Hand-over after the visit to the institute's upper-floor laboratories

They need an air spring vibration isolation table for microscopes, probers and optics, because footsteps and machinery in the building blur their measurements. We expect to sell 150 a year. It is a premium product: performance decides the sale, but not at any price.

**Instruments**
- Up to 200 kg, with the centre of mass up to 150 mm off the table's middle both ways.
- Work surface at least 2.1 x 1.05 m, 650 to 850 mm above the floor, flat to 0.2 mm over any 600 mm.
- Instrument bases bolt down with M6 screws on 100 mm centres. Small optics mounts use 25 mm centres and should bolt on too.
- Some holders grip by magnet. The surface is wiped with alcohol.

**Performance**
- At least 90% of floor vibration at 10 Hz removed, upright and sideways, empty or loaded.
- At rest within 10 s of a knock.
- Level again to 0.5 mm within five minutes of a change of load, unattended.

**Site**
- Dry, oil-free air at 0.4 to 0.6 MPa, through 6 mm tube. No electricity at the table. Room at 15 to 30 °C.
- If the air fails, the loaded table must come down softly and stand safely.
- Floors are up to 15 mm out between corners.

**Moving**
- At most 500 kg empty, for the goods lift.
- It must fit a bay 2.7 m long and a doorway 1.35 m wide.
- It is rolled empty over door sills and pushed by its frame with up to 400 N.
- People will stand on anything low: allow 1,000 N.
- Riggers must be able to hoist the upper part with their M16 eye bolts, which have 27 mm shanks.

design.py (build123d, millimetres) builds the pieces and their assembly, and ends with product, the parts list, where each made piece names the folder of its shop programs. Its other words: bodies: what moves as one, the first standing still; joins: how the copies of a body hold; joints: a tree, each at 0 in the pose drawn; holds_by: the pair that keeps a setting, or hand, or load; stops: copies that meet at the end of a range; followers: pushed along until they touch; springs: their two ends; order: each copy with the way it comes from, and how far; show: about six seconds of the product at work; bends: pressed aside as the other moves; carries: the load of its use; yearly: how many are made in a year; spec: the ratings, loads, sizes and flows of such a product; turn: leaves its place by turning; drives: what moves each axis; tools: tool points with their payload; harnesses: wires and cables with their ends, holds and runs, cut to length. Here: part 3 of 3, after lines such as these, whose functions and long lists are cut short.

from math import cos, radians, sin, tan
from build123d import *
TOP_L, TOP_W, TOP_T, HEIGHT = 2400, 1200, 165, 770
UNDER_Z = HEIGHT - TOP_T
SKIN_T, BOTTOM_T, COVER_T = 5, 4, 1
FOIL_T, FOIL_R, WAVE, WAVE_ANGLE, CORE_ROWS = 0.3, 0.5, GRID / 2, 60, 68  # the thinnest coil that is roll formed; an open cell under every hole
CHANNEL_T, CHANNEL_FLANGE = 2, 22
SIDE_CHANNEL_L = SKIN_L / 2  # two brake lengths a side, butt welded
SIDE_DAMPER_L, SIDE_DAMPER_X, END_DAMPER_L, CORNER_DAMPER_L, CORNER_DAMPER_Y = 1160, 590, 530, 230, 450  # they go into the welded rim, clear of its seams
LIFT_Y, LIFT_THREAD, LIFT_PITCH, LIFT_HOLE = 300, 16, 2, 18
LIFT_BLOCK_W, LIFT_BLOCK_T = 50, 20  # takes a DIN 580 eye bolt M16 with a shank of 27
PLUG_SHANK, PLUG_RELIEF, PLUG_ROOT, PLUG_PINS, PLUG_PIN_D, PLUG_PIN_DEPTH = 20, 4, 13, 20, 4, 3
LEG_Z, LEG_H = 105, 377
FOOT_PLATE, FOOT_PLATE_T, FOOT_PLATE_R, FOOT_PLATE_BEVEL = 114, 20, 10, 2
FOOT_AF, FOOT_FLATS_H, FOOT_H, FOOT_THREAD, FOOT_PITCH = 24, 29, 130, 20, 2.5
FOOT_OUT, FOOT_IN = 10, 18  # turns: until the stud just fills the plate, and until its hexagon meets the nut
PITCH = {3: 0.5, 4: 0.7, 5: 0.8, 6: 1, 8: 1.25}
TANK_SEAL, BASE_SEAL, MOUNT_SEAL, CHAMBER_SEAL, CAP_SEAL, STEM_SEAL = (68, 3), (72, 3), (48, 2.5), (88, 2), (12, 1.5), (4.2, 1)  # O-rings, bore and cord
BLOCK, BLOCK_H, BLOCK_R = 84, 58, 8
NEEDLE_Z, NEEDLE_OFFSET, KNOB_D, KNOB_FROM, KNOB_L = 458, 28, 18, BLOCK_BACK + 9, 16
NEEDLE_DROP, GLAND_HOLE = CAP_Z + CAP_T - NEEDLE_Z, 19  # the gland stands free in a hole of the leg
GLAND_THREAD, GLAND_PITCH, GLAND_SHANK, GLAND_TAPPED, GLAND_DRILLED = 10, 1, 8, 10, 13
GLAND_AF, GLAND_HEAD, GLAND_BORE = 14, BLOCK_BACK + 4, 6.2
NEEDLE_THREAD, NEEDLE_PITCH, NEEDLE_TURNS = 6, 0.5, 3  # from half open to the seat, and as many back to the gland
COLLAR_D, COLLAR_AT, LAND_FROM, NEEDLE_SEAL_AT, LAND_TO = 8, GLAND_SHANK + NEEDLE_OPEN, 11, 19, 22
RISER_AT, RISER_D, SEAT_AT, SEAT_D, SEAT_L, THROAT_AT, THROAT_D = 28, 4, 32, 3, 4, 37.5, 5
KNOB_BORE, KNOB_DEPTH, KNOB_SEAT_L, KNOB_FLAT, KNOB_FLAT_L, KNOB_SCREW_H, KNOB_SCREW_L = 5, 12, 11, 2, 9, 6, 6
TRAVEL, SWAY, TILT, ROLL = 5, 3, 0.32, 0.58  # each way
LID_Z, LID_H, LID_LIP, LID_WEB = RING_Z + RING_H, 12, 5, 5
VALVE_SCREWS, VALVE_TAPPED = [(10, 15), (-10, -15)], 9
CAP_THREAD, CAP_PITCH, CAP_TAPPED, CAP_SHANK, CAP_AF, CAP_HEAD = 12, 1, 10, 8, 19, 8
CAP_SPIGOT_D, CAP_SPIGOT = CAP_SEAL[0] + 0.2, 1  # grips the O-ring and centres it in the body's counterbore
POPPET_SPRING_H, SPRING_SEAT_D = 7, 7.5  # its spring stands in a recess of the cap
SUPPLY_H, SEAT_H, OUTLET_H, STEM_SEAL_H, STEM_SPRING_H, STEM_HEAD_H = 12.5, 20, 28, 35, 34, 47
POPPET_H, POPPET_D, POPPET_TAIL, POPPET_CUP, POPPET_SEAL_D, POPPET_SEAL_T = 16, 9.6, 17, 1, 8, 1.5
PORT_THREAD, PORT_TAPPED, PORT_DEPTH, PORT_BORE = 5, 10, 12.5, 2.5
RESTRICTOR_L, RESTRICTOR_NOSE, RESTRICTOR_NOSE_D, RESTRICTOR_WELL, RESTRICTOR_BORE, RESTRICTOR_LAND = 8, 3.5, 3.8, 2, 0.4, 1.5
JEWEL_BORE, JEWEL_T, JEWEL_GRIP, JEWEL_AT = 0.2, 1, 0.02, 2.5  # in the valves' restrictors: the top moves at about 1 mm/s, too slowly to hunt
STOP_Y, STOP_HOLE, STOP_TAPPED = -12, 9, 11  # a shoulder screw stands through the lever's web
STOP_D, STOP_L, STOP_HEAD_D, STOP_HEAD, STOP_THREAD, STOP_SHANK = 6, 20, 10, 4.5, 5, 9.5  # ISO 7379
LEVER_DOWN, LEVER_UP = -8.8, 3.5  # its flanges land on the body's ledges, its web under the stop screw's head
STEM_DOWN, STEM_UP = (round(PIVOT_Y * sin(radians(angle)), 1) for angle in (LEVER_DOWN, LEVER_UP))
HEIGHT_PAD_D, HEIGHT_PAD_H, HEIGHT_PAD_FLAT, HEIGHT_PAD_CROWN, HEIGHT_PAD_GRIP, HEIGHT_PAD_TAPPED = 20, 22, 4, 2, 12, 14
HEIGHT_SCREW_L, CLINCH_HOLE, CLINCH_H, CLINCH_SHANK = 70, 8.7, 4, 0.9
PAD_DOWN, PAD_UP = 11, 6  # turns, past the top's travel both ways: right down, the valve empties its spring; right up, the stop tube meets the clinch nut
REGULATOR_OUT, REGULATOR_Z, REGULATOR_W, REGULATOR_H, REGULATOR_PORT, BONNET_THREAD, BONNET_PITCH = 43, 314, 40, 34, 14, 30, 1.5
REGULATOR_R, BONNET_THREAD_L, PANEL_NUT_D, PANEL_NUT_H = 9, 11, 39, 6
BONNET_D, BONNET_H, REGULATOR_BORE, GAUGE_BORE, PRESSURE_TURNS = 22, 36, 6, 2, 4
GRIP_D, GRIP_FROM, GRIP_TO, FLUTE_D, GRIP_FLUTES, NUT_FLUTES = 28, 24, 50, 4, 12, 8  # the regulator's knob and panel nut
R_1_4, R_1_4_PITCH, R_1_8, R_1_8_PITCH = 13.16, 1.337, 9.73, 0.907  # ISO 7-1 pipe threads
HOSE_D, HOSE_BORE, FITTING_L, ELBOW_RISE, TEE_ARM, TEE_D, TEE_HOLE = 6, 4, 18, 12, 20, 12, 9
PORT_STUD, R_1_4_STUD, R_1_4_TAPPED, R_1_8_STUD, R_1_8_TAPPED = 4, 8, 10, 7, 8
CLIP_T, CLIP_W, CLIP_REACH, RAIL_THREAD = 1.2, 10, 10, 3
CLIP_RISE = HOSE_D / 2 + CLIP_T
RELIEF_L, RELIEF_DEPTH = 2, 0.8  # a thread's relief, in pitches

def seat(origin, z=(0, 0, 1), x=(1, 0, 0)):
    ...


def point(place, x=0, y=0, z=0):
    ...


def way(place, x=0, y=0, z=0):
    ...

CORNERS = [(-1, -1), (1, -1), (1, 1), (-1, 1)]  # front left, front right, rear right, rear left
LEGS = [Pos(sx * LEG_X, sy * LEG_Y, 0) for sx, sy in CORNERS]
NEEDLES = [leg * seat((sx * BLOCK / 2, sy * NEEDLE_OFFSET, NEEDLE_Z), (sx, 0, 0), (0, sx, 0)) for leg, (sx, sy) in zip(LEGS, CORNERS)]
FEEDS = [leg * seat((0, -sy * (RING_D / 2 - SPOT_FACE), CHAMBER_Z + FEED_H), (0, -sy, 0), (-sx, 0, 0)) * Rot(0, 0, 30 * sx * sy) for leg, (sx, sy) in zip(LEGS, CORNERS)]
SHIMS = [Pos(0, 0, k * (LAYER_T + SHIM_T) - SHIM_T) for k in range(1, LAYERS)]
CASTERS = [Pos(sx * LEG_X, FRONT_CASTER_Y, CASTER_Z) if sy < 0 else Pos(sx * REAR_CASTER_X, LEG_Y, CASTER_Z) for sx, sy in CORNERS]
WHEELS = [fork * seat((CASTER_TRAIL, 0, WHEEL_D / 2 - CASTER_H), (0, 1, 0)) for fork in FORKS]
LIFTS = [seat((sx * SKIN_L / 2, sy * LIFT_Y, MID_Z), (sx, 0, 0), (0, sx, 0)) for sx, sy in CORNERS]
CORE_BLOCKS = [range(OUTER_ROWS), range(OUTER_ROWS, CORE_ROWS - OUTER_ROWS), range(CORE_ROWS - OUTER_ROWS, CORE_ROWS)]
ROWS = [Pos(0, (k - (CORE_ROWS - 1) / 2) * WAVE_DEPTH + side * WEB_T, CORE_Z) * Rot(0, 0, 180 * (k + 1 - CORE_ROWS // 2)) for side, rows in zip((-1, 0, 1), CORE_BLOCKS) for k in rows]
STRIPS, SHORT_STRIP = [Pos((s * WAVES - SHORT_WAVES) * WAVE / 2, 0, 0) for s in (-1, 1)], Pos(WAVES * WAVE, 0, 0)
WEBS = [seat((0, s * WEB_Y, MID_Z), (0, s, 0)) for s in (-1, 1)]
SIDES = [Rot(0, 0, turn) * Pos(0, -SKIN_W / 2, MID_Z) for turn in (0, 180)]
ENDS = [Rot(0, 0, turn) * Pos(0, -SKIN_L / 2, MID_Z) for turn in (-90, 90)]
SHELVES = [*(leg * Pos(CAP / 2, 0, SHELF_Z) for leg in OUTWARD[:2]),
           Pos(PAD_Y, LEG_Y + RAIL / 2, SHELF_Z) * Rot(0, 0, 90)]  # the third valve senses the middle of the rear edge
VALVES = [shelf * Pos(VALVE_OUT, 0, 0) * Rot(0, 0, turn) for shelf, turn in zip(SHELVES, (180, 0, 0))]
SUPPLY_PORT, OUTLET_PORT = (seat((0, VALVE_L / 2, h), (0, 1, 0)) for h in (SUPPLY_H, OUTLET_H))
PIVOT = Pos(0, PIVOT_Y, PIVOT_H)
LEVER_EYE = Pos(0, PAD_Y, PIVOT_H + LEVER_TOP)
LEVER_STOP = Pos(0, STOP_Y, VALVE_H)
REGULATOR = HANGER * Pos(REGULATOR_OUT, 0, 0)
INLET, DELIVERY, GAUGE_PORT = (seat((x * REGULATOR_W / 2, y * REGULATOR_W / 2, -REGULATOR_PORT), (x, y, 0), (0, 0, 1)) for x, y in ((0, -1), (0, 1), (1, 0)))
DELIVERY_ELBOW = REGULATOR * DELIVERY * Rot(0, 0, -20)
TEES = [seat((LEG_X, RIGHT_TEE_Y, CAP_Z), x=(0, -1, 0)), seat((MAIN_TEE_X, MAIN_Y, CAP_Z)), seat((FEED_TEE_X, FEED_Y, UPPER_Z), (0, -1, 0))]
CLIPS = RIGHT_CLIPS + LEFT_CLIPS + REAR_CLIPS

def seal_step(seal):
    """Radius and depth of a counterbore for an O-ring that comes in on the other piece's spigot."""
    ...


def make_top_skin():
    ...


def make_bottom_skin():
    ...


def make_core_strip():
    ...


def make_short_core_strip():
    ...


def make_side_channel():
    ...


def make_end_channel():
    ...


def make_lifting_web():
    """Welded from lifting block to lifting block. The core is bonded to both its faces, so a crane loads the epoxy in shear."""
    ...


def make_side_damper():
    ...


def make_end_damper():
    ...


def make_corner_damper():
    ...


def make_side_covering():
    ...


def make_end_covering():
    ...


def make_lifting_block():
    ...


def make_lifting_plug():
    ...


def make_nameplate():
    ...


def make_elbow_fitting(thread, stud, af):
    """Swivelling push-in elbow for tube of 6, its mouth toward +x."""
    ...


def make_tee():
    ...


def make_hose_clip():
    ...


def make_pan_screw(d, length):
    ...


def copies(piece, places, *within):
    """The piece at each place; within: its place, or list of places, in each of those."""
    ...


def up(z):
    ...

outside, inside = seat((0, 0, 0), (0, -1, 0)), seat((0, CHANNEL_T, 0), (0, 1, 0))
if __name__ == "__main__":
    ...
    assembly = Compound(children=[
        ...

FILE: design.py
        DELIVERY_ELBOW * make_elbow_fitting(R_1_4, R_1_4_STUD, 14),  # Delivery elbow-1
        *copies(make_tee(), TEES),  # Tee
        *copies(make_pan_screw(RAIL_THREAD, 16), TEES, [Pos(s * TEE_HOLE, TEE_HOLE, TEE_D) for s in (-1, 1)]),  # Tee screw
        *copies(make_hose_clip(), CLIPS),  # Hose clip
        *copies(make_pan_screw(RAIL_THREAD, 6), CLIPS, Pos(0, CLIP_REACH, 2 * CLIP_T)),  # Clip screw

        up(UNDER_Z) * make_bottom_skin(),  # Bottom skin-1
        *copies(make_core_strip(), ROWS, STRIPS),  # Core strip
        *copies(make_short_core_strip(), ROWS, SHORT_STRIP),  # Short core strip
        *copies(make_side_channel(), SIDES, [Pos(s * SIDE_CHANNEL_L / 2, 0, 0) for s in (-1, 1)]),  # Side channel
        *copies(make_end_channel(), ENDS),  # End channel
        *copies(make_lifting_block(), LIFTS, up(-CHANNEL_T)),  # Lifting block
        *copies(make_lifting_web(), WEBS),  # Lifting web
        *copies(make_side_damper(), SIDES, [Pos(s * SIDE_DAMPER_X, 0, 0) for s in (-1, 1)], inside),  # Side damper
        *copies(make_end_damper(), ENDS, inside),  # End damper
        *copies(make_corner_damper(), ENDS, [Pos(s * CORNER_DAMPER_Y, 0, 0) for s in (-1, 1)], inside),  # Corner damper
        up(HEIGHT - SKIN_T) * make_top_skin(),  # Top skin-1
        *copies(make_side_covering(), SIDES, outside),  # Side covering
        *copies(make_end_covering(), ENDS, outside),  # End covering
        *copies(make_lifting_plug(), LIFTS),  # Lifting plug
        SIDES[0] * outside * Pos(0, SKIN_T / 2, COVER_T) * make_nameplate(),  # Nameplate-1
    ])


# ================================================================ product
X, Y, Z = [1, 0, 0], [0, 1, 0], [0, 0, 1]
BELOW, LEFT, FRONT = [0, 0, -1], [-1, 0, 0], [0, -1, 0]
FOUR, THREE = range(1, 5), range(1, 4)
LEG_NAMES = ["Leg-1", "Regulator leg-1", "Leg-2", "Mirrored leg-1"]
CAP_NAMES = ["Front cap-1", "Front cap-2", "Rear cap-1", "Rear cap-2"]
BLOCK_NAMES = ["Orifice block-1", "Mirrored block-1", "Orifice block-2", "Mirrored block-2"]
RIM_NAMES = ["End channel-1", "Side channel-1", "Side channel-2", "End channel-2", "Side channel-3", "Side channel-4"]
SKIN_NAMES = ["Bottom skin-1", "Top skin-1"]
S235, S355, DC01, DX51D = "mild steel S235", "structural steel S355", "steel DC01", "galvanised steel DX51D"
ALU, ALU_SECTION, ALU_SHEET, BRASS, SS303 = "aluminium 6061-T6", "aluminium 6063-T6", "aluminium 5052-H32", "brass C360", "stainless steel 303"
GREY, BLACK, PRIMER = "#9fa3a5 paint", "black paint", "grey paint"
ANODISED_CLEAR, ANODISED_GREY, ANODISED_BLACK = (f"{colour} anodised aluminium" for colour in ("#c8cacc", "#68686b", "#26272a"))
FOOT = "levelling foot M20 x 100, steel dish on a rubber pad of 60"
CASTER = "heavy-duty swivel caster 75 x 32, polyurethane on steel, plate 90 x 90 x 5, 300 kg"  # the table is rolled empty; across a sill one caster takes 260 kg
FILTER_REGULATOR = "filter regulator Rc1/4, 0.05 to 0.7 MPa, 5 um, push-to-lock knob"
GAUGE = "pressure gauge 37, 0 to 1 MPa, R1/8 at the back"


def made(material, finish, *pieces, **more):
    return {piece: {"folder": piece.lower().replace(" ", "_"), "material": material, "finish": finish, **more} for piece in pieces}


def thread(male, d, pitch, z0, z1, place=Location()):
    return {"male": male, "d": d, "pitch": pitch, "from": point(place, z=z0), "to": point(place, z=z1)}


def some(piece, count, unit=1):
    """The copies of a piece in the unit of that number."""
    return [f"{piece}-{(unit - 1) * count + k + 1}" for k in range(count)]


def put(names, come_from=None, travel=40, **more):
    step = {"put": names if isinstance(names, list) else [names], **more}
    return {**step, "from": come_from, "travel": travel} if come_from else step


def group(name, *steps):
    return {"group": name, "steps": list(steps)}


def from_the_corners(piece, unit, lift):
    """Four fasteners that come in from the side, past what stands over them."""
    return [put(name, path=[[0, 0, lift], [18 * sx, 18 * sy, 0], [0, 0, 120 if lift > 0 else -120]]) for name, (sx, sy) in zip(some(piece, 4, unit), CORNERS)]


def running_gear_steps(n):
    return [group(f"foot {n}", put([f"Levelling foot-{n}", f"Foot dish-{n}", f"Foot pad-{n}"]), put(f"Foot nut-{n}", Z, 70)), put(f"@foot {n}", BELOW, 70),
            put([f"Caster top-{n}", f"Caster fork-{n}", f"Caster wheel-{n}", f"Caster tyre-{n}"], BELOW),
            *from_the_corners("Caster washer", n, -3), *from_the_corners("Caster bolt", n, -19)]


def tank_steps(n):
    """The can is welded, faced and washed out before it is screwed to its lid."""
    return [group(f"can {n}", put(f"Tank tube-{n}"), put(f"Tank flange-{n}", Z), put(f"Tank floor-{n}", BELOW)),
            group(f"tank {n}", put(BLOCK_NAMES[n - 1]), put(f"Tank O-ring-{n}", BELOW), put(f"@can {n}", BELOW), put(some("Tank screw", 4, n), BELOW, 260))]


def needle_steps(n):
    """The needle goes in through the leg's wall."""
    out, inward = way(NEEDLES[n - 1], z=1), way(NEEDLES[n - 1], z=-1)
    return [group(f"needle {n}", put(f"Damping needle-{n}"), put(f"Needle O-ring-{n}", inward, 20), put(f"Needle gland-{n}", out), put(f"Needle nut-{n}", out),
                  put(f"Needle knob-{n}", out), put(f"Knob screw-{n}", BELOW, 15)), put(f"@needle {n}", out, 55)]


def mount_inserts(n):
    return [f"Mount plate-{n}", *some("Mount shim", len(SHIMS), n), f"Piston-{n}"]


def spring_steps(n):
    """Spring and tank are one unit, which is tested under water with a plug in place of the gland before it goes into its leg."""
    return [group(f"chamber {n}", put(f"Load chamber-{n}"), put(f"Landing buffer-{n}", BELOW)),
            group(f"mount {n}", put(mount_inserts(n)), put(f"Shear mount-{n}", Z)),  # the rubber is stacked uncured between its inserts and cured there
            group(f"sealed mount {n}", put(f"@mount {n}"), put(f"Mount O-ring-{n}", BELOW)),  # grease keeps the ring in its groove
            group(f"air spring {n}", put(f"Spring base-{n}"), put(f"Sway post-{n}", Z), put(f"@sealed mount {n}", Z, 50), put(some("Mount screw", 4, n), BELOW),
                  put(f"Base O-ring-{n}", BELOW), put(f"@tank {n}", BELOW), put(some("Block screw", 4, n), Z, 70),
                  put(f"Clamp ring-{n}", Z), put(f"Diaphragm-{n}", Z), put(f"Spacer-{n}", Z), put(f"Chamber lid-{n}", Z), put(f"Stop disk-{n}", Z), put(some("Disk screw", 4, n), Z),
                  put(f"Chamber O-ring-{n}", Z), put(f"@chamber {n}", Z), put(some("Clamp screw", 6, n), Z, 55),
                  *(put(name, way(FEEDS[n - 1], z=1)) for name in [f"Restrictor-{n + 1}"] * (n > 2) + [f"Feed elbow-{n}"]),
                  put(f"Support plate-{n}", Z), put(some("Support screw", 3, n), Z), put(f"Support pad-{n}", Z)),
            put(f"@air spring {n}", Z, 320), *from_the_corners("Base washer", n, 3), put(some("Base screw", 4, n), Z, 130)]


def valve_steps(n):
    side, back, out = way(VALVES[n - 1], x=1), way(VALVES[n - 1], y=1), way(SHELVES[n - 1], x=1)
    return [group(f"poppet {n}", put(f"Poppet-{n}"), put(f"Poppet seal-{n}", Z)),
            group(f"cap of valve {n}", put(f"Valve cap-{n}"), put(f"Cap O-ring-{n}", Z)),
            group(f"stem {n}", put(f"Valve stem-{n}"), put(f"Stem O-ring-{n}", BELOW, 20)),
            group(f"screw of lever {n}", put(f"Height screw-{n}"), put(f"Stop tube-{n}", Z, 75)),
            group(f"lever {n}", put(f"Lever-{n}"), put(f"Clinch nut-{n}", Z), put(f"@screw of lever {n}", BELOW, 60), put(f"Height nut-{n}", Z),
                  put(f"Pad nut-{n}", Z), put(f"Height pad-{n}", Z), put(f"Pivot pin-{2 * n}", side), put(f"Pivot clip-{2 * n}", Z, 20)),
            group(f"jet {n}", put(f"Restrictor-{n}"), put(f"Orifice jewel-{n}", back, 15)),
            group(f"valve {n}", put(f"Valve body-{n}"), put(f"Valve sleeve-{n}", BELOW, 50), put(f"@poppet {n}", BELOW), put(f"Poppet spring-{n}", BELOW),
                  put(f"@cap of valve {n}", BELOW), put(f"@jet {n}", back), put(f"Valve fitting-{2 * n - 1}", back), put(f"Valve fitting-{2 * n}", back),
                  put(f"Stem spring-{n}", Z), put(f"@stem {n}", Z), put(f"@lever {n}", Z, 60),
                  put(f"Pivot pin-{2 * n - 1}", side), put(f"Pivot clip-{2 * n - 1}", Z, 20), put(f"Stop screw-{n}", Z)),
            put(f"Valve bracket-{n}", out), put(some("Bracket screw", 2, n), out, 15), put(f"@valve {n}", Z), put(some("Valve screw", 2, n), BELOW, 15)]


def end_steps(n, blocks):
    return group(f"end {n}", put(f"End channel-{n}"), put([f"Lifting block-{k}" for k in blocks], way(ENDS[n - 1], y=1)))


def into_channel(names, channel):
    """Damping strips are let down inside the rim and pushed out between a channel's flanges."""
    return put(names, path=[way(channel, y=CHANNEL_FLANGE + CHANNEL_T), [0, 0, TOP_T]])


def core_row(k):
    """The strips of a row, the short one last."""
    return [*some("Core strip", len(STRIPS), k + 1), f"Short core strip-{k + 1}"]


def crest_bonds(k):
    """The next row runs the other way: a strip meets the one opposite, and a long one also the end of that one's neighbour."""
    row, opposite = core_row(k), core_row(k + 1)[::-1]
    return [[a, b, "glue"] for a, b in (*zip(row, opposite), *zip(row, opposite[1:]))]


def locked_screw(name, on, place, pitch, turns, nut, against, loosen):
    """A setting screw along its place's z, and the lock nut that is slackened first."""
    common = {"type": "screw", "at": point(place), "axis": way(place, z=1), "pitch": pitch}
    return [{"name": name, "on": on, "moves": name, **common, "range": [360 * t for t in turns], "after": {f"{name} nut": 360 * loosen}, "holds_by": [nut, against]},
            {"name": f"{name} nut", "on": name, "moves": f"{name} nut", **common, "range": sorted([0, 360 * loosen])}]


def mouth(copy, place):
    return {"on": copy, "by": "fitting", "at": point(place), "out": way(place, z=1)}


def elbow_end(copy, place):
    return mouth(copy, place * seat((FITTING_L, 0, ELBOW_RISE), X, Y))


def valve_end(n, port):
    return mouth(f"Valve fitting-{2 * n - (port is SUPPLY_PORT)}", VALVES[n - 1] * port * up(FITTING_L))


def tee_end(n, turn):
    return mouth(f"Tee-{n}", TEES[n - 1] * Rot(0, 0, turn) * seat((TEE_ARM, 0, TEE_D / 2), X, Y))


def spring_end(n):
    return elbow_end(f"Feed elbow-{n}", FEEDS[n - 1])


def hose(name, start, end, *route):
    """route: free lengths, points, and clips as "c<number>"."""
    clips = {stop: CLIPS[int(stop[1:]) - 1] for stop in route if isinstance(stop, str)}
    return {"name": name, "after": f"Clip screw-{len(CLIPS)}", "ends": {"a": start, "b": end},
            "holds": {stop: {"by": f"Hose clip-{stop[1:]}", "at": point(clip, z=CLIP_RISE), "along": way(clip, x=1)} for stop, clip in clips.items()},
            "runs": [["a", *route, "b"]], "cables": [{"kind": "black PU hose 6x4", "d": HOSE_D, "from": "a", "to": "b"}]}


product = {
    "name": "Air spring vibration isolation table",
    "yearly": 150,
    "pieces": {
        **made(S235, GREY, "Leg", "Regulator leg", "Mirrored leg", "Front cap", "Rear cap", "Long rail", "Rear rail", "Left rail", "Right rail", "Lower end rail", "Middle rail",
               "Caster rail", "Caster plate", "Valve pad", "Regulator guard", "Spring base"),
        **made(S235, GREY, "Foot plate", threads=[thread(False, FOOT_THREAD, FOOT_PITCH, 0, FOOT_PLATE_T)]),
        **made(ALU, ANODISED_CLEAR, "Orifice block", "Mirrored block"),
        **made(ALU_SECTION, "aluminium", "Tank tube"),
        **made(ALU_SHEET, "aluminium", "Tank flange", "Tank floor"),
        **made(SS303, "stainless steel", "Needle gland", threads=[thread(True, GLAND_THREAD, GLAND_PITCH, RELIEF_L * GLAND_PITCH, GLAND_SHANK),
                                                                  thread(False, NEEDLE_THREAD, NEEDLE_PITCH, -GLAND_HEAD, 0)]),
        **made(BRASS, "brass", "Damping needle", threads=[thread(True, NEEDLE_THREAD, NEEDLE_PITCH, KNOB_FROM, RELIEF_L * NEEDLE_PITCH - COLLAR_AT)]),
        **made(ALU, ANODISED_BLACK, "Piston", "Needle knob"),
        **made(ALU, ANODISED_GREY, "Clamp ring", "Chamber lid", "Load chamber"),
        **made(ALU, "aluminium", "Spacer"),
        **made(S235, "zinc steel", "Stop disk", "Support plate"),
        **made("rubber NBR", "black rubber", "Diaphragm"),  # NBR on a ply of polyester fabric, which carries the fold's pull and isn't drawn
        **made("rubber NBR", "black rubber", "Support pad", "Poppet seal"),  # the seal is of 90 Shore A, so that the valve holds the level to about 0.2
        **made("rubber PU", "black rubber", "Landing buffer"),
        **made("rubber NR", "black rubber", "Shear mount"),
        **made(S235, "blackened steel", "Mount plate"),  # phosphated
        **made(DC01, "steel", "Mount shim"),
        **made(S355, "zinc steel", "Valve bracket", "Regulator bracket"),
        **made(ALU_SECTION, ANODISED_BLACK, "Lever"),
        **made(ALU, ANODISED_CLEAR, "Valve body", threads=[thread(False, CAP_THREAD, CAP_PITCH, seal_step(CAP_SEAL)[1], CAP_TAPPED),
                                                           *(thread(False, PORT_THREAD, PITCH[PORT_THREAD], 0, -PORT_TAPPED, port) for port in (SUPPLY_PORT, OUTLET_PORT)),
                                                           *(thread(False, 4, PITCH[4], 0, VALVE_TAPPED, Pos(x, y)) for x, y in VALVE_SCREWS),
                                                           thread(False, STOP_THREAD, PITCH[STOP_THREAD], 0, -STOP_TAPPED, LEVER_STOP)]),
        **made(BRASS, "brass", "Valve sleeve"),
        **made(BRASS, "brass", "Valve cap", threads=[thread(True, CAP_THREAD, CAP_PITCH, CAP_SPIGOT + RELIEF_L * CAP_PITCH, CAP_SHANK)]),
        **made(BRASS, "brass", "Restrictor", threads=[thread(True, PORT_THREAD, PITCH[PORT_THREAD], RESTRICTOR_L, RESTRICTOR_NOSE)]),
        **made(SS303, "stainless steel", "Sway post", "Poppet", "Valve stem", "Pivot pin"),
        **made("stainless steel 304", "stainless steel", "Stem spring", "Poppet spring", "Stop tube"),
        **made("acetal (POM)", "black plastic", "Height pad", threads=[thread(False, 6, PITCH[6], 0, HEIGHT_PAD_TAPPED)]),
        **made("stainless steel 430", "stainless steel", "Top skin"),
        **made(S235, "#55565a paint", "Bottom skin"),
        **made(DX51D, "zinc steel", "Core strip", "Short core strip"),
        **made(DC01, PRIMER, "Side channel", "End channel", "Lifting web"),
        **made(S235, PRIMER, "Lifting block", threads=[thread(False, LIFT_THREAD, LIFT_PITCH, 0, -LIFT_BLOCK_T)]),
        **made(SS303, "stainless steel", "Lifting plug", threads=[thread(True, LIFT_THREAD, LIFT_PITCH, -PLUG_RELIEF, -PLUG_SHANK)]),
        **made("MDF", "MDF", "Side damper", "End damper", "Corner damper"),
        **made("leather", "#17181b plastic", "Side covering", "End covering"),  # synthetic leather sheet
        **made(ALU_SHEET, "#7d8082 paint", "Nameplate"),
        **made(ALU_SHEET, ANODISED_CLEAR, "Rating plate"),

        "Levelling foot": {"bought": FOOT, "material": "steel", "finish": "blackened steel", "grams": 300, "threads": [thread(True, FOOT_THREAD, FOOT_PITCH, FOOT_FLATS_H + 1, FOOT_H)]},
        "Foot dish": {"bought": FOOT, "material": "steel", "finish": "zinc steel", "grams": 45},
        "Foot pad": {"bought": FOOT, "material": "rubber NBR", "finish": "black rubber", "grams": 40},
        "Caster top": {"bought": CASTER, "material": "steel", "finish": "zinc steel", "grams": 450},
        "Caster fork": {"bought": CASTER, "material": "steel", "finish": "zinc steel", "grams": 450},
        "Caster wheel": {"bought": CASTER, "material": "steel", "finish": "zinc steel", "grams": 325},
        "Caster tyre": {"bought": CASTER, "material": "rubber PU", "finish": "black rubber", "grams": 85},
        "Regulator": {"bought": FILTER_REGULATOR, "material": "aluminium", "finish": "#5b5d60 paint", "grams": 170,
                      "threads": [thread(True, BONNET_THREAD, BONNET_PITCH, 0, BONNET_THREAD_L), *(thread(False, R_1_4, R_1_4_PITCH, 0, -R_1_4_TAPPED, port) for port in (INLET, DELIVERY)),
                                  thread(False, R_1_8, R_1_8_PITCH, 0, -R_1_8_TAPPED, GAUGE_PORT)]},
        "Regulator knob": {"bought": FILTER_REGULATOR, "material": "acetal (POM)", "finish": "black plastic", "grams": 15},
        "Filter bowl": {"bought": FILTER_REGULATOR, "material": "PC", "finish": "clear", "grams": 15},
        "Filter element": {"bought": FILTER_REGULATOR, "material": "HDPE", "finish": "white plastic", "grams": 3},
        "Drain cock": {"bought": FILTER_REGULATOR, "material": "brass", "finish": "chrome", "grams": 14},
        "Panel nut": {"bought": "panel nut M30 x 1.5", "material": "zinc", "finish": "zinc steel", "grams": 14, "threads": [thread(False, BONNET_THREAD, BONNET_PITCH, 0, PANEL_NUT_H)]},
        "Gauge": {"bought": GAUGE, "material": "steel", "finish": BLACK, "grams": 65, "threads": [thread(True, R_1_8, R_1_8_PITCH, 0, -R_1_8_STUD)]},
        "Gauge dial": {"bought": GAUGE, "material": "aluminium", "finish": "white paint", "grams": 3},
        "Gauge pointer": {"bought": GAUGE, "material": "aluminium", "finish": BLACK, "grams": 0.1},
        "Gauge window": {"bought": GAUGE, "material": "PC", "finish": "clear", "grams": 2},
        **{name: {"bought": f"push-in {kind} R1/4 for tube 6", "material": "brass", "finish": "chrome", "grams": 22, "threads": [thread(True, R_1_4, R_1_4_PITCH, 0, -R_1_4_STUD)]}
           for name, kind in (("Inlet fitting", "connector"), ("Delivery elbow", "elbow"))},
        **{name: {"bought": f"push-in {kind} M5 with gasket for tube 6", "material": "brass", "finish": "chrome", "grams": 8, "threads": [thread(True, PORT_THREAD, PITCH[PORT_THREAD], 0, -PORT_STUD)]}
           for name, kind in (("Valve fitting", "connector"), ("Feed elbow", "elbow"))},
        "Stop screw": {"bought": "hexagon socket shoulder screw 6 x 20, M5, class 12.9", "material": "alloy steel 42CrMo4", "finish": "blackened steel", "grams": 8,
                       "threads": [thread(True, STOP_THREAD, PITCH[STOP_THREAD], -RELIEF_L * PITCH[STOP_THREAD], -STOP_SHANK)]},

        "Orifice jewel": {"bought": f"sapphire orifice jewel {RESTRICTOR_WELL + JEWEL_GRIP} h5 x {JEWEL_T}, bore {JEWEL_BORE}", "material": "sapphire", "finish": "clear", "grams": 0.013},
        "Tee": {"bought": "push-in union tee for tube 6", "material": "PBT", "finish": "black plastic", "grams": 9},
        "Hose clip": {"bought": "nylon P-clip 6 for M3", "material": "PA6", "finish": "black plastic", "grams": 1},
        **{name: {"bought": f"ORING {bore}x{cord}", "material": "rubber NBR"} for name, (bore, cord) in (
            ("Tank O-ring", TANK_SEAL), ("Base O-ring", BASE_SEAL), ("Mount O-ring", MOUNT_SEAL), ("Chamber O-ring", CHAMBER_SEAL),
            ("Cap O-ring", CAP_SEAL), ("Stem O-ring", STEM_SEAL), ("Needle O-ring", STEM_SEAL))},
        "Base screw": {"bought": "ISO4762 M8x25", "finish": "zinc steel"},
        **{name: {"bought": size} for name, size in {
            "Foot nut": "ISO4035 M20", "Needle nut": "ISO4035 M6x0.5", "Knob screw": f"ISO4026 M3x{KNOB_SCREW_L}",  # the needle's is a fine-thread nut of that form
            "Height nut": "ISO4035 M6", "Pad nut": "ISO4035 M6", "Clinch nut": "CLINCH M6", "Pivot clip": "DIN6799 3.2",
            "Caster washer": "ISO7089 M8", "Base washer": "ISO7089 M8", "Caster bolt": "ISO4017 M8x16", "Height screw": f"ISO4017 M6x{HEIGHT_SCREW_L}",
            "Clamp screw": "ISO4762 M5x30", "Tank screw": "ISO4762 M5x16", "Bracket screw": "ISO4762 M5x10", "Valve screw": "ISO4762 M4x10",
            "Mount screw": "ISO10642 M6x16", "Block screw": "ISO10642 M5x20", "Disk screw": "ISO10642 M5x30", "Support screw": "ISO10642 M5x16",
            "Tee screw": "ISO7045 M3x16", "Clip screw": "ISO7045 M3x6"}.items()},
    },
    "bodies": {
        "frame": [],
        "diaphragms": some("Diaphragm", 4),  # only their rims sway: their centres are clamped to the pistons
        "top": ["Restrictor-4", "Restrictor-5"] + [name for piece, count in {
            "Load chamber": 4, "Landing buffer": 4, "Clamp ring": 4, "Chamber lid": 4, "Chamber O-ring": 4, "Clamp screw": 24,
            "Support plate": 4, "Support screw": 12, "Support pad": 4, "Feed elbow": 4,
            "Bottom skin": 1, "Core strip": len(STRIPS) * CORE_ROWS, "Short core strip": CORE_ROWS, "Side channel": 4, "End channel": 2,
            "Lifting block": 4, "Lifting web": 2, "Side damper": 4, "End damper": 2, "Corner damper": 4,
            "Top skin": 1, "Side covering": 2, "End covering": 2, "Lifting plug": 4, "Nameplate": 1}.items() for name in some(piece, count)],
        **{f"lever {n}": [f"Lever-{n}", f"Clinch nut-{n}", f"Pivot pin-{2 * n}", f"Pivot clip-{2 * n}"] for n in THREE},
        **{body.format(n): [f"{piece}-{n}" for piece in pieces] for n in THREE for body, pieces in {
            "height {}": ["Height screw", "Stop tube", "Pad nut", "Height pad"], "height {} nut": ["Height nut"],
            "stem {}": ["Valve stem", "Stem O-ring"], "poppet {}": ["Poppet", "Poppet seal"]}.items()},
        **{body.format(n): [f"{piece}-{n}" for piece in pieces] for n in FOUR for body, pieces in {
            "needle {}": ["Damping needle", "Needle O-ring", "Needle knob", "Knob screw"], "needle {} nut": ["Needle nut"],
            "foot {}": ["Levelling foot", "Foot dish", "Foot pad"], "foot {} nut": ["Foot nut"],
            "swivel {}": ["Caster fork"], "wheel {}": ["Caster wheel", "Caster tyre"]}.items()},
        "pressure knob": ["Regulator knob-1"],
    },
    "joins": [
        # MIG fillets
        *([tube, LEG_NAMES[k], "weld"] for tube, legs in {"Long rail-1": (0, 1), "Caster rail-1": (2, 3), "Rear rail-1": (2, 3), "Left rail-1": (0, 3), "Right rail-1": (1, 2),
                                                          "Lower end rail-1": (0, 3), "Lower end rail-2": (1, 2)}.items() for k in legs),
        *(["Middle rail-1", tube, "weld"] for tube in some("Lower end rail", 2)),
        *([f"Caster plate-{n}", tube, "weld"] for n, tube in zip(FOUR, ("Lower end rail-1", "Lower end rail-2", "Caster rail-1", "Caster rail-1"))),
        ["Valve pad-1", "Rear rail-1", "weld"],
        ["Regulator guard-1", "Regulator leg-1", "weld"],
        *([f"Lifting block-{n}", sheet, "weld"] for n, (sx, sy) in zip(FOUR, CORNERS) for sheet in (f"End channel-{1 + (sx > 0)}", f"Lifting web-{1 + (sy > 0)}")),
        *([f"Foot plate-{n}", leg, "weld"] for n, leg in zip(FOUR, LEG_NAMES)),
        # a cap is welded to the two free flats of its leg, short of the corners, and across both rails
        *([cap, other, "weld"] for cap, leg, (sx, sy) in zip(CAP_NAMES, LEG_NAMES, CORNERS)
          for other in (leg, "Left rail-1" if sx < 0 else "Right rail-1", "Long rail-1" if sy < 0 else "Rear rail-1")),
        # the rim's corners and splices are welded from outside and dressed flush
        *([RIM_NAMES[k - 1], channel, "weld"] for k, channel in enumerate(RIM_NAMES)),
        # airtight TIG fillets, from outside
        *([f"Tank {end}-{n}", f"Tank tube-{n}", "weld"] for n in FOUR for end in ("flange", "floor")),
        # the top is bonded with epoxy under a press
        *([strip, skin, "glue"] for k in range(CORE_ROWS) for strip in core_row(k) for skin in SKIN_NAMES),
        *([part, skin, "glue"] for part in RIM_NAMES + some("Lifting web", 2) for skin in SKIN_NAMES),
        *(bond for rows in CORE_BLOCKS for k in rows[:-1] for bond in crest_bonds(k)),
        *([strip, f"Lifting web-{n}", "glue"] for n in (1, 2) for k in (CORE_BLOCKS[n - 1][-1], CORE_BLOCKS[n][0]) for strip in core_row(k)),
        *([f"{edge} covering-{n}", channel, "glue"] for edge, count in (("Side", 2), ("End", 1)) for n in (1, 2) for channel in some(f"{edge} channel", count, n)),
        *([f"Side damper-{n}", f"Side channel-{n}", "glue"] for n in FOUR),
        *([strip, f"End channel-{n}", "glue"] for n in (1, 2) for strip in [f"End damper-{n}", *some("Corner damper", 2, n)]),
        ["Nameplate-1", "Side covering-1", "glue"], ["Rating plate-1", "Lower end rail-1", "glue"],
        *([f"Sway post-{n}", f"Spring base-{n}", "glue"] for n in FOUR),  # retaining compound
        *([f"Valve sleeve-{n}", f"Valve body-{n}", "glue"] for n in THREE),  # retaining compound
        *([f"Stop tube-{n}", f"Height screw-{n}", "glue"] for n in THREE),  # retaining compound, against rattling; the screw's head takes the load
        *([f"Orifice jewel-{n}", f"Restrictor-{n}", "press"] for n in THREE),
        *([f"Shear mount-{n}", insert, "overmould"] for n in FOUR for insert in mount_inserts(n)),
        *([f"Support pad-{n}", f"Support plate-{n}", "glue"] for n in FOUR),
        *([f"Landing buffer-{n}", f"Load chamber-{n}", "glue"] for n in FOUR),
        *(["Bottom skin-1", f"Support pad-{n}", "rests"] for n in FOUR),
        *([f"Poppet seal-{n}", f"Poppet-{n}", "glue"] for n in THREE),
        *([f"Clinch nut-{n}", f"Lever-{n}", "press"] for n in THREE),
    ],
    "joints": [
        {"name": "sway", "type": "turn-slide", "on": "frame", "moves": "diaphragms", "at": [0, 0, LID_Z], "axis": X,
         "range": {"slide": [-SWAY, SWAY], "turn": [-ROLL, ROLL]}, "holds_by": "load"},
        {"name": "float", "type": "turn-slide", "on": "diaphragms", "moves": "top", "at": [0, 0, LID_Z], "axis": Z, "about": Y,
         "range": {"slide": [-TRAVEL, TRAVEL], "turn": [-TILT, TILT]}, "holds_by": "load"},
        *(joint for n, valve in zip(THREE, VALVES) for joint in (
            {"name": f"lever {n}", "type": "hinge", "on": "frame", "moves": f"lever {n}", "at": point(valve * PIVOT), "axis": way(valve, x=-1), "range": [LEVER_DOWN, LEVER_UP]},
            {"name": f"stem {n}", "type": "slide", "on": "frame", "moves": f"stem {n}", "at": point(valve, z=STEM_SEAL_H), "axis": Z, "range": [STEM_DOWN, STEM_UP]},
            {"name": f"poppet {n}", "type": "slide", "on": "frame", "moves": f"poppet {n}", "at": point(valve, z=POPPET_H), "axis": Z, "range": [STEM_DOWN, 0]},
            *locked_screw(f"height {n}", f"lever {n}", valve * LEVER_EYE, PITCH[6], (-PAD_DOWN, PAD_UP), f"Height nut-{n}", f"Clinch nut-{n}", PAD_DOWN))),
        *(joint for n in FOUR for joint in (
            *locked_screw(f"needle {n}", "frame", NEEDLES[n - 1], NEEDLE_PITCH, (-NEEDLE_TURNS, NEEDLE_TURNS), f"Needle nut-{n}", f"Needle gland-{n}", NEEDLE_TURNS + 1),
            # dish and pad stay on the floor while the stud jacks the frame; it has no stop, and leaves the plate 8 turns past its range
            *locked_screw(f"foot {n}", "frame", LEGS[n - 1] * up(LEG_Z - FOOT_PLATE_T), FOOT_PITCH, (-FOOT_OUT, FOOT_IN), f"Foot nut-{n}", f"Foot plate-{n}", -FOOT_IN),
            {"name": f"swivel {n}", "type": "hinge", "on": "frame", "moves": f"swivel {n}", "at": point(CASTERS[n - 1], z=-15), "axis": Z},
            {"name": f"wheel {n}", "type": "hinge", "on": f"swivel {n}", "moves": f"wheel {n}", "at": point(WHEELS[n - 1]), "axis": way(WHEELS[n - 1], z=1)})),
        {"name": "pressure", "type": "hinge", "on": "frame", "moves": "pressure knob", "at": point(REGULATOR, z=GRIP_FROM), "axis": Z,
         "range": [-360 * PRESSURE_TURNS, 360 * PRESSURE_TURNS], "holds_by": ["Regulator knob-1", "Regulator-1"]},  # the knob is pulled up to unlock it
    ],
    "stops": [{"joint": "float.slide", "at": -TRAVEL, "between": ["Landing buffer-1", "Stop disk-1"]}, {"joint": "float.slide", "at": TRAVEL, "between": ["Chamber lid-1", "Stop disk-1"]},
              *({"joint": f"poppet {n}", "at": 0, "between": [f"Poppet seal-{n}", f"Valve sleeve-{n}"]} for n in THREE),
              *({"joint": f"lever {n}", "at": end, "between": [f"Lever-{n}", f"{stop}-{n}"]} for n in THREE for end, stop in ((LEVER_DOWN, "Valve body"), (LEVER_UP, "Stop screw"))),
              *({"joint": f"height {n}", "at": 360 * PAD_UP, "between": [f"Stop tube-{n}", f"Clinch nut-{n}"]} for n in THREE),
              *({"joint": f"needle {n}", "at": s * 360 * NEEDLE_TURNS, "between": [f"Damping needle-{n}", stop]}
                for n in FOUR for s, stop in ((-1, BLOCK_NAMES[n - 1]), (1, f"Needle gland-{n}")))],
    "followers": [{"joint": f"{joint} {n}", "between": [f"{piece}-{n}", leader], "toward": 1} for n in THREE for joint, piece, leader in (
        ("lever", "Height pad", "Bottom skin-1"), ("stem", "Valve stem", f"Pivot pin-{2 * n}"), ("poppet", "Poppet seal", f"Valve stem-{n}"))],
    "springs": [{"copy": f"{part} spring-{n}", "from": ["frame", point(valve, z=low)], "to": [f"{part.lower()} {n}", point(valve, z=high)]}
                for n, valve in zip(THREE, VALVES) for part, low, high in (("Stem", STEM_SPRING_H, STEM_HEAD_H), ("Poppet", POPPET_SPRING_H, POPPET_H))],
    # a diaphragm's rim goes with the chamber, its centre stays with the piston, and the fold rolls between them
    "bends": [[f"Diaphragm-{n}", other] for n in FOUR for other in (f"Clamp ring-{n}", f"Chamber lid-{n}", f"Piston-{n}", f"Spacer-{n}")],
    # four springs of 5027 mm2, at 0.35 MPa (rated) and 0.70 MPa (peak); the speed is a front spring's, the rear pair share a jewel and have half
    "drives": [{"joint": "float.slide", "by": ["Load chamber-1", "Piston-1"], "rated": 7000, "peak": 14000, "speed": 1, "brake": False}],
    "tools": [{"on": "Top skin-1", "at": [0, 0, HEIGHT], "payload_kg": 250}],
    "carries": [{"on": ["Top skin-1"], "newtons": 2450}],
    # The only supply is dry air, 0.35 to 0.70 MPa, at the inlet fitting; nothing is electric.
    # Regulator - tee 1 - right valve; tee 1 - tee 2 - rear and left valves; each front valve - its spring; rear valve - tee 3 - both rear springs, each through a restrictor of its own.
    "harnesses": [
        hose("Riser", elbow_end("Delivery elbow-1", DELIVERY_ELBOW), tee_end(1, 90), 350, [922, -400, 375], [928, -335, 405], [935, -240, 465]),
        hose("Right supply", tee_end(1, 0), valve_end(2, SUPPLY_PORT), 230),
        hose("Main", tee_end(1, 180), tee_end(2, 0), 181, "c1", 221, "c2", 345, [770, 360, 488], "c8", 311, "c9", 311, "c10", 281),
        hose("Rear supply", tee_end(2, 90), valve_end(3, SUPPLY_PORT), 215),
        hose("Left supply", tee_end(2, 180), valve_end(1, SUPPLY_PORT), 301, "c11", 345, [-770, 360, 488], "c4", 221, "c5", 221, "c6", 230),
        hose("Front left feed", valve_end(1, OUTLET_PORT), spring_end(1), 200, [-940, -350, 480], "c7", 300, [-735, -365, 480]),
        hose("Front right feed", valve_end(2, OUTLET_PORT), spring_end(2), 200, [940, -350, 480], "c3", 280, [740, -365, 480]),
        hose("Rear feed", valve_end(3, OUTLET_PORT), tee_end(3, 90), 175, [-190, 465, 540]),
        hose("Rear right feed", tee_end(3, 0), spring_end(3), 241, "c12", 251, "c13", 251, "c14", 325, [700, 380, 505]),
        hose("Rear left feed", tee_end(3, 180), spring_end(4), 341, "c15", 325, [-700, 380, 505]),
    ],
    "order": [
        *(group(f"leg {n}", put(leg), put(f"Foot plate-{n}", BELOW)) for n, leg in zip(FOUR, LEG_NAMES)),
        group("right end", put("@leg 2"), put(["Right rail-1", "Lower end rail-2"], Y), put("@leg 3", Y)),
        put("@leg 1"), put(["Left rail-1", "Lower end rail-1"], Y), put("@leg 4", Y),
        put(["Long rail-1", "Caster rail-1", "Rear rail-1", "Middle rail-1"], X), put("@right end", X), put(some("Caster plate", 4), BELOW), put("Valve pad-1", Z),
        put("Regulator guard-1", X),
        # The rails are welded all round while the legs are open, and their top seams are dressed flush before the caps go on.
        put(CAP_NAMES, Z),
        # The caps are now milled level, the legs are blown out and the frame is powder coated.
        # Caster bolts, restrictors, stop, knob, tank, block, mount, disk and clamp screws get threadlocker, pipe threads sealant; O-rings, stems and pins get silicone grease.
        put("Rating plate-1", X),
        *(step for steps in (running_gear_steps, tank_steps, spring_steps, needle_steps) for n in FOUR for step in steps(n)),
        *(step for n in THREE for step in valve_steps(n)),
        group("regulator", put(["Regulator-1", "Regulator knob-1", "Filter bowl-1", "Filter element-1", "Drain cock-1"]),
              put("Inlet fitting-1", FRONT), put("Delivery elbow-1", Y), put(["Gauge-1", "Gauge dial-1", "Gauge pointer-1", "Gauge window-1"], X)),
        put("Regulator bracket-1", X), put(some("Bracket screw", 2, 4), X, 15), put("@regulator", BELOW, 70), put("Panel nut-1", Z, 55),
        *(step for n, tee in zip(THREE, TEES) for step in (put(f"Tee-{n}", way(tee, z=1)), put(some("Tee screw", 2, n), way(tee, z=1)))),
        *(put([f"{piece}-{k + 1}" for k, clip in enumerate(CLIPS) if way(clip, z=1) == face], face) for face in (Z, BELOW, FRONT) for piece in ("Hose clip", "Clip screw")),
        end_steps(1, (1, 4)), end_steps(2, (2, 3)),
        # The rim is welded while clamped to a flat bed, dressed, abraded and primed before anything is glued to it.
        *(group(f"side {n}", *(put(channel, way(SIDES[n - 1], x=1)) for channel in some("Side channel", 2, n))) for n in (1, 2)),
        group("rim", put("@end 1"), put(some("Lifting web", 2), X), put("@end 2", X), put("@side 1", FRONT), put("@side 2", Y)),
        group("damped rim", put("@rim"), *(into_channel([f"End damper-{n}", *some("Corner damper", 2, n)], ENDS[n - 1]) for n in (1, 2)),
              *(into_channel(some("Side damper", 2, n), SIDES[n - 1]) for n in (1, 2))),
        # A block's strips stand on edge on a flat bed, between pegs that keep their crests in line; once cured it is ground to height on both faces and washed.
        *(group(f"core {n}", put(core_row(rows[0])), *(put(core_row(k), Y) for k in rows[1:])) for n, rows in zip(THREE, CORE_BLOCKS)),
        # Honeycomb gives across its rows: the middle block goes in squeezed and springs out against the epoxy on the webs; the outer ones are wedged against them.
        group("honeycomb top", put("Top skin-1"), put("@damped rim", BELOW), *(put(f"@core {n}", BELOW, 170) for n in (2, 1, 3)), put("Bottom skin-1", BELOW),
              put("End covering-1", LEFT), put("End covering-2", X), put("Side covering-1", FRONT), put("Side covering-2", Y), put("Nameplate-1", FRONT)),
        put("@honeycomb top", Z, 100), put(["Lifting plug-1", "Lifting plug-4"], LEFT), put(["Lifting plug-2", "Lifting plug-3"], X),
    ],
    "show": [{"move": {"float.slide": -TRAVEL, "pressure": 360 * PRESSURE_TURNS}, "seconds": 1}, {"move": {"float.slide": TRAVEL, "pressure": 0}, "seconds": 1.3},
             {"move": {"float.slide": 0}, "seconds": 0.6}, {"move": {"float.turn": 0.3}, "seconds": 0.5}, {"move": {"float.turn": -0.25}, "seconds": 0.5},
             {"move": {"float.turn": 0, "sway.turn": 0.45}, "seconds": 0.5}, {"move": {"sway.turn": -0.45}, "seconds": 0.5},
             {"move": {"sway.turn": 0, "sway.slide": 2.5, "needle 2 nut": 720}, "seconds": 0.5}, {"move": {"sway.slide": -2.5, "needle 2": -360}, "seconds": 0.5},
             {"move": {"sway.slide": 0, "needle 2 nut": 360}, "seconds": 0.5}],
    "spec": {
        "size": [TOP_L, TOP_W, HEIGHT], "grams": 442000, "bar": 7, "range_c": [5, 40], "meets": ["air"],
        "loads": [{"on": "Top skin-1", "newtons": 2450, "way": BELOW, "at": [0, 0, HEIGHT]}, {"in": "Load chamber-1", "bar": 7}, {"in": "Tank tube-1", "bar": 7}],
        # the table's holes lie at a pitch of 100, not the standard's 25
        "mates": [["Top skin-1", "table holes M6", [0, 0, HEIGHT], Z], ["Regulator-1", "Rc1/4", point(REGULATOR * INLET), FRONT],
                  ["Lifting block-2", "M16", point(LIFTS[1], z=-CHANNEL_T), X]],
        "flows": [  # regulator, valve filling, valve venting, damping; the other valves and springs are alike
            {"of": "air", "bar": 7, "in": point(REGULATOR * INLET, z=FITTING_L - 2), "out": point(DELIVERY_ELBOW, FITTING_L - 2, 0, ELBOW_RISE), "bore": 3},
            {"of": "air", "bar": 7, "in": point(VALVES[1] * SUPPLY_PORT, z=FITTING_L - 2), "out": point(VALVES[1] * OUTLET_PORT, z=FITTING_L - 2),
             "open": {"float.slide": -TRAVEL}, "shut": {"float.slide": 0}, "bore": JEWEL_BORE},
            {"of": "air", "bar": 2.7, "in": point(VALVES[1] * OUTLET_PORT, z=FITTING_L - 2), "out": point(VALVES[1], z=STEM_HEAD_H),
             "open": {"float.slide": TRAVEL}, "shut": {"float.slide": 0}, "bore": JEWEL_BORE},
            {"of": "air", "bar": 2.7, "in": point(FEEDS[1], FITTING_L - 2, 0, ELBOW_RISE), "out": point(NEEDLES[1], y=2 + NEEDLE_DROP - BLOCK_H, z=-THROAT_AT),
             "open": {"needle 2": 360 * NEEDLE_TURNS}, "shut": {"needle 2": -360 * NEEDLE_TURNS}}],
    },
}
